**Product:** single-blade folding pocket knife that locks open

**Who and why**
- For people who cut cord, packaging, food and small sticks every day, often with one hand busy.
- They want a knife that sits on the edge of a pocket, opens at once and cannot fold onto their fingers.

**Use**
- Opens with one hand, by the thumb or by the forefinger.
- Stays shut in the pocket.
- Thumb force: at most 15 N to open and 25 N to release the lock.
- The hand must not slide onto the edge.

**Size and mass**
- Folded: at most 100 x 36 x 18 mm over everything that stands out.
- At most 120 g.
- Grip at least 80 mm long; cutting edge at least 55 mm from heel to point.

**Loads and life**
- 100 N of cutting force at the middle of the edge.
- 100 N pressing back on the spine at the point must not fold the open blade.
- 10,000 openings without play that can be felt in the open blade.

**Fits**
- Holds on pocket hems up to 3 mm thick.
- Comes apart, and has its swing adjusted, with common six-lobe drivers (ISO 10664).

**Environment**
- Sweat, rain, fruit juice and rinsing under the tap.
- Lint and crumbs must come out without taking the knife apart.

**Looks**
- Metallic blue, to match our other pocket tools.

**Volume**
- 50,000 a year.

**Who makes it**
- We are a cutlery maker with presses, machine tools, heat treatment, grinding and finishing. Outside suppliers cover plastics, castings, forgings, moulded metal, springs, coatings and standard hardware.

## Design

### What the blade does to its pivot

Two loads size the knife.

- **Cutting.** 100 N at mid edge acts 43 mm from the pivot. A stop 10.2 mm from the pivot then carries 100 × 43 / 10.2 ≈ 420 N.
- **Folding back.** 100 N on the spine at the point acts at 73.5 mm. The lock can bear only about 6 mm from the pivot, so it carries 100 × 73.5 / 6 ≈ 1,230 N. This is the hard case.

### Choosing the lock

| Option | At this size | Verdict |
|---|---|---|
| Rocker and spring along the back | Fills the 4 to 8 mm between the shut edge and the handle's back | Closes the back, where lint must fall out |
| Catch cut from a 2.5 mm handle side | The same bend strains it 0.49%, about 940 MPa | Too much for an annealed, polished side |
| Leaf cut from a 1.2 mm spring liner | 0.6 × 0.0946 rad / 24 mm = 0.24%, about 450 MPa | Chosen |

The handle is therefore two liners with a scale outside each.

| Scale | For | Against |
|---|---|---|
| Milled aluminium | Some 30 g lighter, anodises blue | Ten facets and all the seats to mill on every piece |
| Moulded nylon | Lightest | Soft backing for the lock leaf; no metallic surface |
| Steel moulded from powder | Facets, seats and holes come from the mould | Heavy, but within 120 g |

Steel wins.

### Thickness, from the middle outward

The blade is 2.6 mm, each washer 0.7, each liner 1.2 and each scale 2.5, which makes 11.4 mm. The pivot screw stands 0.5 mm proud on the near side and the clip 4.1 mm on the far side, so the knife is 16.0 mm thick.

### One pin for both ends of the swing

The blade turns 178°, from 85° one way to 93° the other from its drawn position. A 2.5 mm dowel stops it at both ends: the shoulder of the spine meets it when open, the root of the flipper when shut. The tang's corner, at a radius of 8.8 mm, passes it with about 0.2 mm to spare.

Under the cutting load each liner takes 210 N. The pin bends with 210 × (2.6 − 0.65) ≈ 410 N·mm, about 270 MPa, which suits a hardened dowel.

When shut, the point lies 3.9 mm inside the handle's edge and the cutting edge clears the nearer standoff by about 1.3 mm.

### A leaf that must not buckle

The lock bar is 49 mm long with a waist of about 4 mm. Standing free at waist width, it would buckle near 20.2 × E × I / L² ≈ 920 N, below the 1,230 N it must carry. So it is curved toward the blade. When locked, its hollow side faces the blade, and load pushes its middle onto the far scale. Its end leans 6°, which aims the load through the waist at the root.

The lock face slants 7°. Its tangent of 0.12 is below dry steel friction of about 0.15, so a dry bar does not slide out. Greasy steel can fall to about 0.1, and the bar can then slide out and let the blade fold. So before release the slant must be settled by pressing on the spines of dry, wet and greasy knives, and tang and bar end redrawn to the angle that holds; a smaller one takes up less wear and may stick. The model still has the 7° slant. As drawn, the bar sits 0.8 mm across the tang and moves about 0.4 mm further as it takes up pivot play. The remaining 1.4 mm × tan 7° takes up 0.17 mm of wear.

### Staying shut, yet opening with a thumb

A 1.5 mm ball in the bar drops into a 1.15 mm hole in the tang, set 0.1 mm off to draw the blade onto its stop, and meets its rim at about 40°. At waist width, and with L = 47 mm from root to ball, the bar presses with 3EI/L³ × 3.1 mm ≈ 10 N; its wider ends bring that to an estimated 12 N. Opening at the middle of the thumb hole, 19 mm out, takes 12 × tan(40° + 8.5°) × 8.05 / 19 ≈ 6 N, with the ball 8.05 mm from the pivot and 8.5° for friction of 0.15. Friction of 0.3 would make it about 8 N.

The flipper stands 6.5 mm out of the back when the knife is shut. When open, it stands about 7 mm below the handle as a finger guard.

### Pieces and how they are made

| Piece | Material | Process and what it asks |
|---|---|---|
| Blade | Stainless 420 | Blanked, hardened, ground. The thumb hole is milled, as its web to the spine narrows to about 1.6 mm |
| Scales (2) | Stainless 304 | Powder moulded, polished, blue film. One flat inner face to sinter on; 2.4 mm screw holes take up scatter in length. The far one is tapped for the clip |
| Lock liner | Spring stainless 301 | Stamped flat from hard strip, bar set in a fixture, holes sized, bar's end ground |
| Plain liner | Spring stainless 301 | Stamped, holes reamed |
| Pivot barrel | Stainless 303 | Turned and tapped; flat milled along the whole shank |
| Pivot screw | Stainless 304 | Cold headed, M3 thread rolled |
| Washers (2) | Phosphor bronze | Stamped in one stroke |
| Standoffs (2) | Stainless 303 | Turned, both shoulders in one holding |
| Pocket clip | Spring stainless 301 | Stamped and formed in one die, with wide bends |

Bought: the dowel (ISO 8734, 2.5 x 8), the ball, four M2x4 body screws and two M2x3 clip screws.

The barrel ends 0.8 mm short of the pivot screw's head. The screw therefore squeezes the stack and sets the swing, and threadlocker keeps the setting. The standoffs are 4.0 mm between shoulders, equal to the blade and two washers, which keeps the liners parallel.

### Building it up from the far scale

1. Screw the clip to the far scale.
2. Press ball and stop pin into the lock liner, and lay it on the scale.
3. Push the barrel through, flat to flat. Set the standoffs and drive the far body screws.
4. Add a washer, the open blade and the second washer. Hold the blade down on the bar.
5. Add the plain liner and near scale, then the near body screws.
6. Set the pivot screw until side play just disappears. Check centring, detent and lock.

### Against the brief

| Target | Verdict |
|---|---|
| Folded 100 x 36 x 18 mm | Met: 90.1 x 32.2 x 16.0 mm, over flipper, clip and screw head |
| 120 g | Met: the shapes as drawn come to about 109 g; rated at 110 g |
| Grip 80 mm, edge 55 mm | Met: 90 mm and 62.6 mm |
| Open by thumb, 15 N | To be tested: about 6 N, perhaps 8 N if the ball rubs harder |
| Open by forefinger | To be tested: whether one pull carries the blade right round |
| Release, 25 N | To be tested: estimated 16 N, and 20 N on the rearmost notch |
| Stays shut in the pocket | To be tested |
| Hand kept off the edge | Met: flipper as guard, about 7 mm below the handle |
| 100 N at mid edge | Met: pin 270 MPa; liners bear about 70 MPa at the pin. Hardened dowels yield above 1,000 MPa, hard 301 strip above 700 |
| 100 N on the spine at the point | Missed when greasy: the slant needs friction of 0.12 and grease can leave 0.1, so its angle is still to be settled. Dry and wet to be tested; see also below |
| 10,000 openings | To be tested: up to 0.17 mm of wear is taken up, less if the slant is made smaller |
| 3 mm hem | Room met: 3.3 mm under the arm. Grip on the cloth to be tested |
| Six-lobe drivers | Met: T8 and T10 |
| Wet use, lint | To be tested: the back is open for lint to fall out, and every piece is stainless or bronze |
| Metallic blue | Met: thin film on scales, blade and clip |
| 50,000 a year | Met by the processes chosen |

Weak spots that stay open:

- **Lock contact is small.** Bar and tang share about 1.5 x 0.8 mm as drawn, so 1,230 N presses with some 1,030 MPa and the corner may bed in. Once the pivot play is taken up, the bar sits 0.8 + 0.4 = 1.2 mm across and its full thickness bears, at 1,230 / (1.5 × 1.2) ≈ 680 MPa. The waist itself sees 1,230 / 4.8 ≈ 260 MPa, plus bending as the load lays the curved bar on the scale. Before release that bending must be worked out against the strip's yield, and the bedding in measured under the spine load; if either is too much, the bar must be redrawn wider there.
- **The bar's position is sensitive.** 0.03 mm at the lock face moves it 0.24 mm, a tenth of the tang. With mid-tolerance parts it is estimated to sit past halfway, which leaves less wear to take up. Every knife is checked, and the lock face's grinder is set at the first article.
- **The lock liner has a 1.8 mm web** between pivot hole and slot, only 1.5 times its strip's thickness. Stamping may bulge it, so the pivot hole is sized afterwards. Both load cases push the barrel away from it.

design.py (build123d, millimetres) builds the pieces and their assembly, and ends with product, the parts list, where each made piece names the folder of its shop programs. Its other words: bodies: what moves as one, the first standing still; joins: how the copies of a body hold; joints: a tree, each at 0 in the pose drawn; after: joints that move first; holds_by: the pair that keeps a setting, or hand, or load; flexible: thin and springy; stops: copies that meet at the end of a range; order: each copy with the way it comes from, and how far; show: about six seconds of the product at work; stands: false if it is held, hung or bolted down; limbs: a latch, tab or flap that bends as part of its piece; yearly: how many are made in a year; spec: the ratings, loads, sizes and flows of such a product.

FILE: design.py
from functools import cache
from math import cos, degrees, dist, radians, sin, sqrt, tan

from build123d import *


# Flat pieces are drawn in XY about the pivot, with +Z toward the near side.
# An outline is a list of corners, (x, y) or (x, y, radius).

# Stack across the pivot
BLADE_T, LINER_T, SCALE_T = 2.6, 1.2, 2.5
WASHER_T, WASHER_D = 0.7, 9
LINER_Z = BLADE_T / 2 + WASHER_T  # from the blade's middle to a liner
SCALE_Z = LINER_Z + LINER_T
FACE_Z = SCALE_Z + SCALE_T

# Handle
BACK = [(-79.8, 1.1, 1.3), (-73.2, -9.9, 1.3), (-53.8, -15.5, 200), (-32.5, -17.7, 3), (-19.3, -14.7, 150), (5.2, -12.4, 1.5)]
NOSE = [(11, -3, 1.5), (5.5, 7.8, 18), (1.2, 11.5, 3)]
RECESS = [(-4.8, 12.5, 1.3), (-6.8, 7, 6.5), (-15.8, 0.5, 11.5)]
BELLY = [(-24.9, 5, 3), (-49.1, 1.7, 110), (-68.7, 5.3, 5), (-76.5, 3.3, 12)]
HANDLE = BACK + NOSE + RECESS + BELLY
SCREWS = [(-32.5, -13.6), (-70.3, -6.8)]
PIVOT_HEIGHT = 17.7

# Facets of a scale: the crease, with the facet falling away on its right; slope; width; blend radius
FACETS = {
    "belly": ([(-11.5, 2), (-23.5, -2.7, 45), (-59.6, -2.8, 150), (-83, 1.4)], 13, 8.5, 6),
    "finger recess": ([(-2.2, 14), (-4.8, 5.6, 10), (-15.3, -2.2, 13), (-27, 3.4)], 30, 3.5, 3),
    "rear back": ([(-77, -7.9), (-54, -10.2, 200), (-24, -18.2)], 22, 4.5, 4),
    "front back": ([(-42, -18.3), (-15, -10.8, 100), (8, -11)], 28, 3.5, 3),
    "butt slope": ([(-69.5, 3), (-74.5, -10)], 8, 10, 2),
    "butt": ([(-79.6, 4), (-70.2, -11.8)], 35, 2.5, 1),
    "butt corner": ([(-66.5, 7), (-80.5, -1.8)], 30, 3.5, 1),
    "guard": ([(4.5, 9.8), (-6.5, 11)], 30, 2, 1),
    "upper nose": ([(11.1, -4.8), (5, 7.4, 18), (-0.6, 12.2)], 40, 1.2, 1),
    "lower nose": ([(3.6, -13.6), (10.9, -1.6)], 40, 1.2, 1),
}

# Pivot
PIVOT_D, BARREL_D, PIVOT_CLEAR_D = 5, 4.97, 5.1
BARREL_L, BARREL_HEAD_H = 8.4, 1.2
BARREL_FLAT, KEY_FLAT = 2.1, 2.15  # from the axis
PIVOT_HEAD_D, PIVOT_HEAD_H, PIVOT_HEAD_EDGE = 6.8, 1.6, 0.2
PIVOT_SEAT_D, PIVOT_SEAT_DEPTH = 7, 1.1
PIVOT_THREAD, PIVOT_PITCH, PIVOT_SCREW_L = 3, 0.5, 5.5  # M3
PIVOT_TAP_DEPTH, PIVOT_DRILL_DEPTH = 6.2, 7
RELIEF_D, RELIEF_DEPTH = 3.1, 0.6  # in the barrel's mouth, clears the run-out of the screw's thread
RING_D, RING_DEPTH, NOTCHES, NOTCH_DEPTH = 5.4, 0.2, 6, 0.25
T10, T8 = (2.8, 2.05, 1), (2.4, 1.75, 0.8)  # six-lobe sockets for ISO 10664 drivers: across lobes, across roots, depth

# Body screws and standoffs
SCREW_D, SCREW_PITCH, SCREW_CLEAR_D = 2, 0.4, 2.2  # M2
SCALE_HOLE_D = 2.4  # takes up the scatter of a sintered scale's length
BODY_SCREW_L, CLIP_SCREW_L = 4, 3
SCREW_HEAD_D, SCREW_HEAD_H, SCREW_HEAD_R = 3.5, 1.2, 0.4
SCREW_SEAT_D, SCREW_SEAT_DEPTH = 4.2, 1.2
STANDOFF_D, SPIGOT_D, SPIGOT_L, SPIGOT_HOLE_D = 4.5, 3.15, 1, 3.2

OPEN, SHUT = -85, 93
TIP, HEEL, CLIP_POINT, SHOULDER = (3.9, 73.5), (-9.1, 12.3), (9.3, 53.9), (12.6, 2.1)
EDGE_CURVE = [(-2.9, 64.1, 50), (-7.9, 42.7, 85)]
SPINE = [(9.7, 39.2, 200), (*CLIP_POINT, 4)]
CHOIL, SHOULDER_R = (-5.9, 8.8, 2.3), 0.7
THUMB_HOLE = [(8.7, 34.4, 1.4), (4.7, 11.1, 3), (11.3, 6.2, 1.4), (11, 16, 80)]
JIMPS, JIMP_PITCH, JIMP_START, JIMP_LEAN = 4, 2.5, 1.9, 5.5
JIMP_CREST, JIMP_ROOT = (0.15, 1.3), (-0.65, 0.9)  # corner's height over the spine, radius
PLUNGE_Y = 10.7  # the grind ends in a square step
GRIND_Z, GRIND_ANGLE = 0.27, 4.5  # the flat grind: half thickness at the edge, slope
SWEDGE_Z, SWEDGE_ANGLE = 0.3, 9  # the false edge on the spine
EDGE_ANGLE = 16  # a side
FLIPPER_TIP = [(-19.9, -0.3, 1.5), (-18.1, -2.9, 1.5)]  # blunt, and hooked toward the finger
FLIPPER_HOLLOW_X, FLIPPER_HOLLOW_R = -13, 6

# Stops, lock and detent
TANG_R = 8.8  # to the lock face's outer corner, which passes inside the stop pin
STOP_D, STOP_L, STOP_EDGE, STOP_REACH = 2.5, 8, 0.4, 10.2  # a dowel to ISO 8734, right through both liners
STOP_PRESS_D, STOP_SLIP_D = 2.48, 2.53  # tight in the lock liner, free in the plain one
STOP_POCKET_D, STOP_POCKET_DEPTH = 3, 1.1  # in each scale, for the dowel's end
LOCK_X, LOCK_Y, LOCK_W = -5.8, 4.8, 2.4  # the inner corner and the width of the bar's end
LOCK_RELIEF = 0.6  # below that corner the bar falls back, and bears only far out on the tang
LOCK_LEAN = 6  # degrees in the flat: aims a closing load through the bar's waist at its root
LOCK_ANGLE = 7  # the lock face's slant across the tang
LOCK_DEPTH = 0.8  # the bar's way across the tang; it goes 0.4 further as it takes up the pivot's play
BAR_L, BAR_Y, BAR_TOP, SLOT_W, SLOT_END_R = 49, -4.5, 8, 1.5, 1.2
BAR_ROOT_Y, BAR_WAIST = -3.3, [(-38, -0.1, 25), (-22, BAR_Y, 10)]  # the bar widens toward its root, and so bends evenly
BAR_CURVE = 24  # the set is one arc of this length from the root, not a kink
BAR_FREE = WASHER_T + BLADE_T + 0.2  # the free tip's height over its liner: it presses right across the tang
PAD_CENTRE, PAD_TEETH, PAD_STEP = (-19.7, 21.6), 6, 7.8  # the bar's thumb notches lie on an arc
PAD_CREST, PAD_ROOT = (17.6, 0.75), (19, 0.6)  # corner's distance from that centre, radius
BALL_AT, BALL_D, BALL_SEAT_D, BALL_PROUD = (-7.8, 2), 1.5, 1.45, 0.5
BALL_STEP_D = 1  # the ball is pressed down onto the rim of this hole, which sets its height
DETENT_D, DETENT_DEPTH = 1.15, 0.8  # the ball seats on this rim, whose size sets the opening force
DETENT_LEAD = 0.7  # degrees past the ball, so that it draws the blade onto its stop

# Pocket clip, on the far side
CLIP_T, CLIP_W, CLIP_BEND_R, CLIP_END_R = 0.8, 7.5, 4.8, 2.5
CLIP_AT, CLIP_HOLES = (-68.2, -5.8), (2.8, 6.8)
CLIP_BASE, CLIP_ARM = 9.6, 25
CLIP_THROAT = 3.3  # room for a pocket's hem under the whole arm, and under the lip
CLIP_RISE, CLIP_FALL, CLIP_LEAD = 35, 25, 25  # slopes up to the arm, down to the scale, and of the lip
CLIP_SET = 2.5  # degrees that the free arm is bent further than it sits


def turned(corner, angle, about=(0, 0)):
    """A corner turned about the origin, then moved to a centre."""
    x, y, *radius = corner
    c, s = cos(radians(angle)), sin(radians(angle))
    return (about[0] + x * c - y * s, about[1] + x * s + y * c, *radius)


def beyond(a, b, length):
    """The point that lies a length past b on the line from a."""
    share = length / dist(a[:2], b[:2])
    return (b[0] + (b[0] - a[0]) * share, b[1] + (b[1] - a[1]) * share)


def clip_ramp(slope, radius):
    """The straight that climbs to the clip's throat, together with bends whose radii add up to this one."""
    return (CLIP_THROAT - radius * (1 - cos(radians(slope)))) / sin(radians(slope))


# The stop pin meets the blade's shoulder when open, and the flipper's root when shut.
STOP_AT = turned((STOP_REACH, SHOULDER[1] - STOP_D / 2), OPEN)
FLIPPER_Y = turned(STOP_AT, -SHUT)[1] + STOP_D / 2
DETENT_AT = turned(BALL_AT, -SHUT - DETENT_LEAD)

# The ball rides on the tang and holds the bar nearly flat. From there the bar turns into the detent, or behind the tang.
# Its arc flattens and curls as a whole, so the straight front turns about the arc's middle and doesn't bow toward the blade.
# Locked, it is hollow toward the blade: a load on the spine lays it against the far scale, which keeps it from buckling.
BAR_ROOT_X = LOCK_X - BAR_L
BAR_TURN_X = BAR_ROOT_X + BAR_CURVE / 2
BAR_ARM, BALL_ARM = LOCK_X - BAR_TURN_X, BALL_AT[0] - BAR_TURN_X
BALL_OFF_RIM = DETENT_D / 2 - dist(BALL_AT, (0, 0)) * radians(DETENT_LEAD)
BAR_SITS = degrees((WASHER_T - BALL_PROUD) / BALL_ARM)
BAR_DETENT = degrees((BALL_D / 2 - sqrt(BALL_D**2 / 4 - BALL_OFF_RIM**2)) / BALL_ARM)
BAR_LOCKED = degrees((WASHER_T + LOCK_DEPTH) / BAR_ARM) - BAR_SITS
BAR_SET = degrees(BAR_FREE / BAR_ARM) - BAR_SITS  # the free bar is bent so much further than it sits
BAR_SITS_R = BAR_CURVE / radians(BAR_SITS)

# The ball's seat is drilled from the bar's inner face; the drill's cone meets the small hole where the ball comes to rest.
BALL_FACE_Z = LINER_T + WASHER_T - BALL_PROUD
BALL_SEAT_DEPTH = BALL_D / 2 - BALL_PROUD + sqrt(BALL_D**2 - BALL_STEP_D**2) / 2 - (BALL_SEAT_D - BALL_STEP_D) / 2 / tan(radians(59))

# The bar's end lies BAR_END_R from the pivot at the liner's far side, and is slanted to lie flat on the lock face.
BAR_END_R = -turned((LOCK_X, LOCK_Y), -LOCK_LEAN)[0]
BAR_SLANT = LOCK_ANGLE - BAR_LOCKED

# The lock face lies LOCK_R from the pivot at the tang's near side, and is undercut toward the far side.
LOCK_R = BAR_END_R + BAR_ARM * (1 - cos(radians(BAR_LOCKED))) + (BLADE_T + LINER_T - LOCK_DEPTH) * tan(radians(LOCK_ANGLE))
LOCK_TURN = LOCK_LEAN - OPEN
LOCK_FACE = [turned(corner, LOCK_TURN) for corner in ((-LOCK_R, sqrt(TANG_R**2 - LOCK_R**2), 0.4), (-LOCK_R, -4, 5))]
TANG = [(-8.4, FLIPPER_Y, 1), (-8.4, -2.8, 5), *LOCK_FACE, (8, -2, 3), (8, SHOULDER[1], 0.8)]
JIMPING = [turned((x, JIMP_START + k * JIMP_PITCH / 2, r), -JIMP_LEAN, SHOULDER) for k, (x, r) in enumerate([JIMP_ROOT, JIMP_CREST] * JIMPS)]
FLIPPER = [*FLIPPER_TIP, (FLIPPER_HOLLOW_X, FLIPPER_Y, FLIPPER_HOLLOW_R)]
BLADE = [TIP, *EDGE_CURVE, HEEL, CHOIL, *FLIPPER, *TANG, (*SHOULDER, SHOULDER_R), *JIMPING, *SPINE]
EDGE = [beyond(EDGE_CURVE[0], TIP, 4), *EDGE_CURVE, beyond(EDGE_CURVE[-1], HEEL, HEEL[1] - PLUNGE_Y)]
SWEDGE = [beyond(TIP, CLIP_POINT, 40), beyond(CLIP_POINT, TIP, 3)]
BEVELS = [(EDGE, GRIND_Z, GRIND_ANGLE), (SWEDGE, SWEDGE_Z, SWEDGE_ANGLE), (EDGE, 0, EDGE_ANGLE)]

# The slot runs from the guard round the lock bar to its root, and back to the bar's end.
SLOT_X, SLOT_Y, SLOT_END_X = LOCK_X + SLOT_W, BAR_Y - SLOT_W, BAR_ROOT_X - SLOT_W
SLOT = [(SLOT_X, 12.3, 1), (SLOT_X, SLOT_Y, 3), (SLOT_END_X, SLOT_Y, SLOT_END_R), (SLOT_END_X, BAR_ROOT_Y, SLOT_END_R), *BAR_WAIST,
        (LOCK_X - LOCK_RELIEF, BAR_Y, 3), (LOCK_X, LOCK_Y, 0.6), turned((0, LOCK_W, 0.6), LOCK_LEAN, (LOCK_X, LOCK_Y))]
PAD = [turned((0, -reach, r), (k - 1) * PAD_STEP / 2, PAD_CENTRE) for k, (reach, r) in enumerate([PAD_ROOT, PAD_CREST] * PAD_TEETH)][::-1]
LOCK_LINER = BACK + NOSE + SLOT + PAD + BELLY
BAR_ZONE = [(BAR_ROOT_X, BAR_Y - 0.1), (LOCK_X + 0.1, BAR_Y - 0.1), (LOCK_X + 0.1, BAR_TOP), (BAR_ROOT_X, BAR_TOP)]

# The clip climbs to its level arm, comes down onto the scale, and climbs again as its lip.
CLIP_JOG_R = 2 * CLIP_BEND_R + CLIP_T
CLIP_BENDS = [(CLIP_RISE, clip_ramp(CLIP_RISE, CLIP_JOG_R)), (-CLIP_RISE, CLIP_ARM), (-CLIP_FALL, clip_ramp(CLIP_FALL, CLIP_JOG_R)),
              (CLIP_FALL + CLIP_LEAD, clip_ramp(CLIP_LEAD, CLIP_BEND_R + CLIP_T))]  # angle, straight after it
CLIP_SCREWS = [(CLIP_AT[0] + x, CLIP_AT[1]) for x in CLIP_HOLES]

ON, UNDER = (Align.CENTER, Align.CENTER, Align.MIN), (Align.CENTER, Align.CENTER, Align.MAX)


def rounded(corners, close=True):
    """The wire through a list of corners."""
    if len(corners) == 2:
        return Wire([Edge.make_line(*corners)])
    radii = [c[2] if len(c) > 2 else 0 for c in (corners if close else corners[1:-1])]
    with BuildLine(mode=Mode.PRIVATE) as line:
        FilletPolyline([c[:2] for c in corners], radius=radii, close=close)
    return line.wire()


def outline(corners):
    face = Face(rounded(corners))
    return face if face.normal_at().Z > 0 else -face


def swept(path, section):
    """What a grinding wheel takes off: a section (distance to the left, height) carried along a path."""
    ahead = (Vector(path[1][:2]) - Vector(path[0])).normalized()
    across = Plane(path[0], x_dir=(-ahead.Y, ahead.X), z_dir=ahead)
    return Solid.sweep(across * outline(section), rounded(path, close=False))


def drilled(d, depth):
    """A blind hole down from z = 0, with the point of a 118 degree drill."""
    section = outline([(0, 0), (d / 2, 0), (d / 2, -depth), (0, -depth - d / 2 / tan(radians(59)))])
    return Solid.revolve(Plane.XZ * section, 360, Axis.Z)


def six_lobe(size):
    """The corners of a six-lobe socket."""
    lobes, roots, _ = size
    return [turned((0, 0.6 * lobes, 0.09 * lobes) if k % 2 == 0 else (0, 0.47 * roots, 0.16 * lobes), 30 * k) for k in range(12)]


def keyed(d, flat):
    """A round with one flat. It faces the guard, since stop pin and lock bar load the pivot along the handle."""
    with BuildSketch(mode=Mode.PRIVATE) as key:
        Circle(d / 2)
        with Locations((0, flat)):
            Rectangle(d, d, align=(Align.CENTER, Align.MIN), mode=Mode.SUBTRACT)
    return key.sketch


def make_blade():
    side, top = BLADE_T / 2, BLADE_T / 2 + 0.1
    with BuildPart() as blade:
        with BuildSketch():
            add(outline(BLADE))
            add(outline(THUMB_HOLE), mode=Mode.SUBTRACT)
            Circle(PIVOT_D / 2, mode=Mode.SUBTRACT)
        extrude(amount=side, both=True)
        for edge, z, angle in BEVELS:
            slope = tan(radians(angle))
            bevel = swept(edge, [(-0.5, z - 0.5 * slope), ((top - z) / slope, top), (-0.5, top)])
            add([bevel, bevel.mirror(Plane.XY)], mode=Mode.SUBTRACT)
        with BuildSketch(Plane.XZ.rotated((0, 0, LOCK_TURN))):  # the lock face's slant
            with Locations((-LOCK_R, side)):
                Rectangle(1, 2 * BLADE_T, rotation=LOCK_ANGLE, align=Align.MAX)
        extrude(amount=TANG_R, both=True, mode=Mode.SUBTRACT)
        with Locations(Location((*DETENT_AT, -side), (180, 0, 0))):
            add(drilled(DETENT_D, DETENT_DEPTH), mode=Mode.SUBTRACT)
    return blade.part


@cache
def make_near_scale():
    top = SCALE_T + 0.01
    with BuildPart() as scale:
        with BuildSketch():
            add(outline(HANDLE))
        extrude(amount=SCALE_T)
        for crease, angle, width, blend in FACETS.values():
            section = [(1, top), (0, top, blend), (-width, top - width * tan(radians(angle))), (-width, top + 1), (1, top + 1)]
            add(swept(crease, section), mode=Mode.SUBTRACT)
        with Locations((0, 0, SCALE_T)):
            CounterBoreHole(PIVOT_CLEAR_D / 2, PIVOT_SEAT_D / 2, PIVOT_SEAT_DEPTH)
            with Locations(SCREWS):
                CounterBoreHole(SCALE_HOLE_D / 2, SCREW_SEAT_D / 2, SCREW_SEAT_DEPTH)
        with Locations(STOP_AT):
            Cylinder(STOP_POCKET_D / 2, STOP_POCKET_DEPTH, align=ON, mode=Mode.SUBTRACT)
    return scale.part


def make_far_scale():
    near = make_near_scale()
    with BuildPart() as scale:
        add(near.mirror(Plane.XY))
        with Locations(CLIP_SCREWS):
            Hole(SCREW_D / 2)  # tapped M2 for the clip
    return scale.part


def make_plain_liner():
    with BuildPart() as liner:
        with BuildSketch():
            add(outline(HANDLE))
        extrude(amount=LINER_T)
        Hole(PIVOT_D / 2)
        with Locations(SCREWS):
            Hole(SPIGOT_HOLE_D / 2)
        with Locations(STOP_AT):
            Hole(STOP_SLIP_D / 2)
    return liner.part


def make_lock_liner():
    with BuildPart() as bar:
        with BuildSketch():
            add(outline(LOCK_LINER))
            add(outline(BAR_ZONE), mode=Mode.INTERSECT)
        extrude(amount=2 * LINER_T)
        with BuildSketch(Plane.XZ):  # curved toward the blade
            with BuildLine():
                arc = JernArc((BAR_ROOT_X, 0), (1, 0), BAR_SITS_R, BAR_SITS)
                Line(arc @ 1, arc @ 1 + (arc % 1) * BAR_ARM)
                offset(amount=LINER_T, side=Side.LEFT)
            make_face()
        extrude(amount=BAR_TOP, both=True, mode=Mode.INTERSECT)
        with BuildSketch(Plane.XZ.rotated((0, 0, LOCK_LEAN))), Locations((-BAR_END_R, 0)):  # the end's slant
            Rectangle(1, 2 * LINER_T, rotation=BAR_SLANT, align=Align.MIN)
        extrude(amount=TANG_R + 1, both=True, mode=Mode.SUBTRACT)
    with BuildPart() as liner:
        with BuildSketch():
            add(outline(LOCK_LINER))
            add(outline(BAR_ZONE), mode=Mode.SUBTRACT)
            add(keyed(PIVOT_D, KEY_FLAT), mode=Mode.SUBTRACT)
        extrude(amount=LINER_T)
        add(bar.part)
        with Locations(SCREWS):
            Hole(SPIGOT_HOLE_D / 2)
        with Locations(STOP_AT):
            Hole(STOP_PRESS_D / 2)
        with Locations((*BALL_AT, BALL_FACE_Z + 1)):
            Hole(BALL_STEP_D / 2)
            add(drilled(BALL_SEAT_D, BALL_SEAT_DEPTH + 1), mode=Mode.SUBTRACT)
    return liner.part


def make_washer():
    with BuildPart() as washer:
        Cylinder(WASHER_D / 2, WASHER_T, align=ON)
        Hole(PIVOT_CLEAR_D / 2)
    return washer.part


def make_pivot_barrel():
    with BuildPart() as barrel:
        Cylinder(PIVOT_HEAD_D / 2, BARREL_HEAD_H, align=UNDER)
        chamfer(barrel.edges().sort_by(Axis.Z)[0], PIVOT_HEAD_EDGE)
        with BuildSketch():
            add(keyed(BARREL_D, BARREL_FLAT))
        extrude(amount=BARREL_L)
        with Locations((0, 0, BARREL_L)):
            add(drilled(PIVOT_THREAD - PIVOT_PITCH, PIVOT_DRILL_DEPTH), mode=Mode.SUBTRACT)
            Hole(PIVOT_THREAD / 2, PIVOT_TAP_DEPTH)
            add(drilled(RELIEF_D, RELIEF_DEPTH), mode=Mode.SUBTRACT)
    return barrel.part


def make_pivot_screw():
    with BuildPart() as screw:
        Cylinder(PIVOT_HEAD_D / 2, PIVOT_HEAD_H, align=ON)
        chamfer(screw.edges().sort_by(Axis.Z)[-1], PIVOT_HEAD_EDGE)
        Cylinder(PIVOT_THREAD / 2, PIVOT_SCREW_L, align=UNDER)
        with BuildSketch(Plane.XY.offset(PIVOT_HEAD_H)):
            add(outline(six_lobe(T10)))
        extrude(amount=-T10[2], mode=Mode.SUBTRACT)
        with BuildSketch(Plane.XZ), Locations((RING_D / 2, PIVOT_HEAD_H)):
            RegularPolygon(RING_DEPTH, 4)
        revolve(axis=Axis.Z, mode=Mode.SUBTRACT)
        for k in range(NOTCHES):
            with BuildSketch(Plane.XZ.rotated((0, 0, 360 * k / NOTCHES)).offset(RING_D / 2)), Locations((0, PIVOT_HEAD_H)):
                RegularPolygon(NOTCH_DEPTH, 4)
            extrude(amount=PIVOT_HEAD_D - RING_D, mode=Mode.SUBTRACT)
    return screw.part


def make_standoff():
    with BuildPart() as standoff:
        Cylinder(STANDOFF_D / 2, 2 * LINER_Z)
        Cylinder(SPIGOT_D / 2, 2 * (LINER_Z + SPIGOT_L))
        Hole(SCREW_D / 2)
    return standoff.part

def make_pocket_clip():
    with BuildPart() as clip:
        with BuildSketch(Plane.XZ):
            with BuildLine():
                run = Line((0, 0), (CLIP_BASE, 0))
                for angle, length in CLIP_BENDS:
                    bend = JernArc(run @ 1, run % 1, CLIP_BEND_R + CLIP_T * (angle > 0), angle)
                    run = Line(bend @ 1, bend @ 1 + (bend % 1) * length)
                offset(amount=CLIP_T, side=Side.LEFT)
            make_face()
        extrude(amount=CLIP_W / 2, both=True)
        corners = clip.edges().filter_by(lambda edge: abs(edge.length - CLIP_T) < 1e-4).sort_by(Axis.X)
        fillet(corners[:2] + corners[-2:], CLIP_END_R)
        with Locations([(x, 0) for x in CLIP_HOLES]):
            Hole(SCREW_CLEAR_D / 2)
    return clip.part


def make_screw(length):
    with BuildPart() as screw:
        Cylinder(SCREW_HEAD_D / 2, SCREW_HEAD_H, align=ON)
        fillet(screw.edges().sort_by(Axis.Z)[-1], SCREW_HEAD_R)
        Cylinder(SCREW_D / 2, length, align=UNDER)
        with BuildSketch(Plane.XY.offset(SCREW_HEAD_H)):
            add(outline(six_lobe(T8)))
        extrude(amount=-T8[2], mode=Mode.SUBTRACT)
    return screw.part

def make_stop_pin():
    with BuildPart() as pin:
        Cylinder(STOP_D / 2, STOP_L)
        chamfer(pin.edges().filter_by(GeomType.CIRCLE), STOP_EDGE)
    return pin.part


def make_detent_ball():
    with BuildPart() as ball:
        Sphere(BALL_D / 2)
    return ball.part


def place(at=(0, 0), z=0, far=False):
    return Location((0, 0, PIVOT_HEIGHT), (90, 0, 0)) * Location((*at, z), (180 * far, 0, 0))


def spot(at=(0, 0), z=0):
    return list(place(at, z).position)


def thread(male, d, pitch, start, end):
    return [{"male": male, "d": d, "pitch": pitch, "from": [0, 0, start], "to": [0, 0, end]}]


if __name__ == "__main__":
    washer, standoff = make_washer(), make_standoff()
    body_screw, clip_screw = make_screw(BODY_SCREW_L), make_screw(CLIP_SCREW_L)
    screw_z, pivot_z = FACE_Z - SCREW_SEAT_DEPTH, FACE_Z - PIVOT_SEAT_DEPTH
    assembly = Compound(children=[
        place(z=-SCALE_Z) * make_far_scale(),  # Far scale-1
        place(z=-SCALE_Z) * make_lock_liner(),  # Lock liner-1
        place(BALL_AT, -BLADE_T / 2 - BALL_D / 2) * make_detent_ball(),  # Detent ball-1
        place(z=-pivot_z) * make_pivot_barrel(),  # Pivot barrel-1
        *[place(at) * standoff for at in SCREWS],  # Standoff
        place(STOP_AT) * make_stop_pin(),  # Stop pin-1
        *[place(z=z) * washer for z in (-LINER_Z, BLADE_T / 2)],  # Washer
        place() * make_blade(),  # Blade-1
        place(z=LINER_Z) * make_plain_liner(),  # Plain liner-1
        place(z=SCALE_Z) * make_near_scale(),  # Near scale-1
        place(z=pivot_z) * make_pivot_screw(),  # Pivot screw-1
        *[place(at, -screw_z, far=True) * body_screw for at in SCREWS],  # Body screw
        *[place(at, screw_z) * body_screw for at in SCREWS],  # Body screw
        place(CLIP_AT, -FACE_Z, far=True) * make_pocket_clip(),  # Pocket clip-1
        *[place(at, -FACE_Z - CLIP_T, far=True) * clip_screw for at in CLIP_SCREWS],  # Clip screw
    ])

NEAR, FAR = [0, -1, 0], [0, 1, 0]
BRIGHT = "stainless steel"
PALE_BLUE, DEEP_BLUE = "#4ba3c7 steel", "#17539a steel"
product = {
    "name": "Folding pocket knife",
    "yearly": 50000,
    "pieces": {
        "Blade": {"folder": "blade", "material": "stainless steel 420", "finish": PALE_BLUE},
        "Near scale": {"folder": "near_scale", "material": "stainless steel 304", "finish": DEEP_BLUE},
        "Far scale": {"folder": "far_scale", "material": "stainless steel 304", "finish": DEEP_BLUE},
        "Lock liner": {"folder": "lock_liner", "material": "stainless spring steel 301", "finish": BRIGHT},
        "Plain liner": {"folder": "plain_liner", "material": "stainless spring steel 301", "finish": BRIGHT},
        "Pivot barrel": {"folder": "pivot_barrel", "material": "stainless steel 303", "finish": BRIGHT,
                         "threads": thread(False, PIVOT_THREAD, PIVOT_PITCH, BARREL_L - RELIEF_DEPTH, BARREL_L - PIVOT_TAP_DEPTH)},
        "Pivot screw": {"folder": "pivot_screw", "material": "stainless steel 304", "finish": BRIGHT,
                        "threads": thread(True, PIVOT_THREAD, PIVOT_PITCH, -1.5 * PIVOT_PITCH, -PIVOT_SCREW_L)},
        "Washer": {"folder": "washer", "material": "phosphor bronze", "finish": "bronze"},
        "Standoff": {"folder": "standoff", "material": "stainless steel 303", "finish": BRIGHT},
        "Pocket clip": {"folder": "pocket_clip", "material": "stainless spring steel 301", "finish": DEEP_BLUE, "flexible": True},
        "Stop pin": {"bought": f"dowel pin ISO 8734 {STOP_D}x{STOP_L}, hardened stainless", "material": "stainless steel 420", "finish": BRIGHT},
        "Detent ball": {"bought": f"BALL {BALL_D}", "material": "stainless steel 420", "finish": BRIGHT},
        **{name: {"bought": f"knife handle screw M2x{length}, T8, head {SCREW_HEAD_D}, stainless A2, with locking patch", "material": "stainless steel 304", "finish": BRIGHT,
                  "threads": thread(True, SCREW_D, SCREW_PITCH, 0, -length)}
           for name, length in (("Body screw", BODY_SCREW_L), ("Clip screw", CLIP_SCREW_L))},
    },
    "bodies": {"handle": ["Lock liner-1"], "blade": ["Blade-1"]},
    "joins": [
        ["Detent ball-1", "Lock liner-1", "press"],
        ["Stop pin-1", "Lock liner-1", "press"],
        ["Pivot screw-1", "Pivot barrel-1", "glue"],
    ],
    "joints": [{"name": "fold", "type": "hinge", "on": "handle", "moves": "blade", "at": spot(), "axis": NEAR, "range": [OPEN, SHUT],
                "holds_by": ["Washer-1", "Blade-1"]}],  # both washers hold it midway, the ball when shut and the bar when open
    "limbs": [{"name": "lock bar", "of": "Lock liner-1", "box": [[BAR_TURN_X, BAR_ZONE[0][1], -LINER_T], [*BAR_ZONE[2], 2 * LINER_T]],
               "at": spot((BAR_TURN_X, 0), LINER_T / 2 - SCALE_Z), "axis": [0, 0, -1],
               "range": [-BAR_SITS, BAR_LOCKED], "after": {"fold": OPEN}, "with": ["Detent ball-1"]}],
    "stops": [
        {"joint": "fold", "at": OPEN, "between": ["Blade-1", "Stop pin-1"]},
        {"joint": "fold", "at": SHUT, "between": ["Blade-1", "Stop pin-1"]},
        {"joint": "lock bar", "at": BAR_LOCKED, "between": ["lock bar", "Blade-1"]},
        {"joint": "lock bar", "at": -BAR_SITS, "between": ["lock bar", "Far scale-1"]},
    ],
    "order": [
        {"put": ["Far scale-1"]},
        {"put": ["Pocket clip-1"], "from": FAR, "travel": 10},
        {"put": ["Clip screw-1", "Clip screw-2"], "from": FAR, "travel": 10},
        {"group": "lock", "steps": [{"put": ["Lock liner-1"]}, {"put": ["Detent ball-1", "Stop pin-1"], "from": NEAR, "travel": 10}]},
        {"put": ["@lock"], "from": NEAR, "travel": 10},
        {"put": ["Pivot barrel-1"], "from": FAR, "travel": 15},
        {"put": ["Standoff-1", "Standoff-2"], "from": NEAR, "travel": 10},
        {"put": ["Body screw-1", "Body screw-2"], "from": FAR, "travel": 10},
        *[{"put": [copy], "from": NEAR, "travel": 15} for copy in ("Washer-1", "Blade-1", "Washer-2", "Plain liner-1", "Near scale-1")],
        {"put": ["Body screw-3", "Body screw-4", "Pivot screw-1"], "from": NEAR, "travel": 10},
    ],
    "show": [
        {"move": {"fold": SHUT}, "seconds": 1.2},
        {"move": {"lock bar": BAR_DETENT}, "seconds": 0.4},  # the ball clicks into the tang
        {"move": {"lock bar": 0}, "seconds": 0.3},
        {"move": {"fold": OPEN}, "seconds": 1.5},
        {"move": {"lock bar": BAR_LOCKED}, "seconds": 0.6},  # the bar springs in behind the tang
        {"move": {"lock bar": 0}, "seconds": 1},  # the thumb frees it
        {"move": {"fold": 0}, "seconds": 1},
    ],
    "spec": {"grams": 110, "loads": [{"joint": "fold", "newtons": 100}]},
    "stands": False,
}
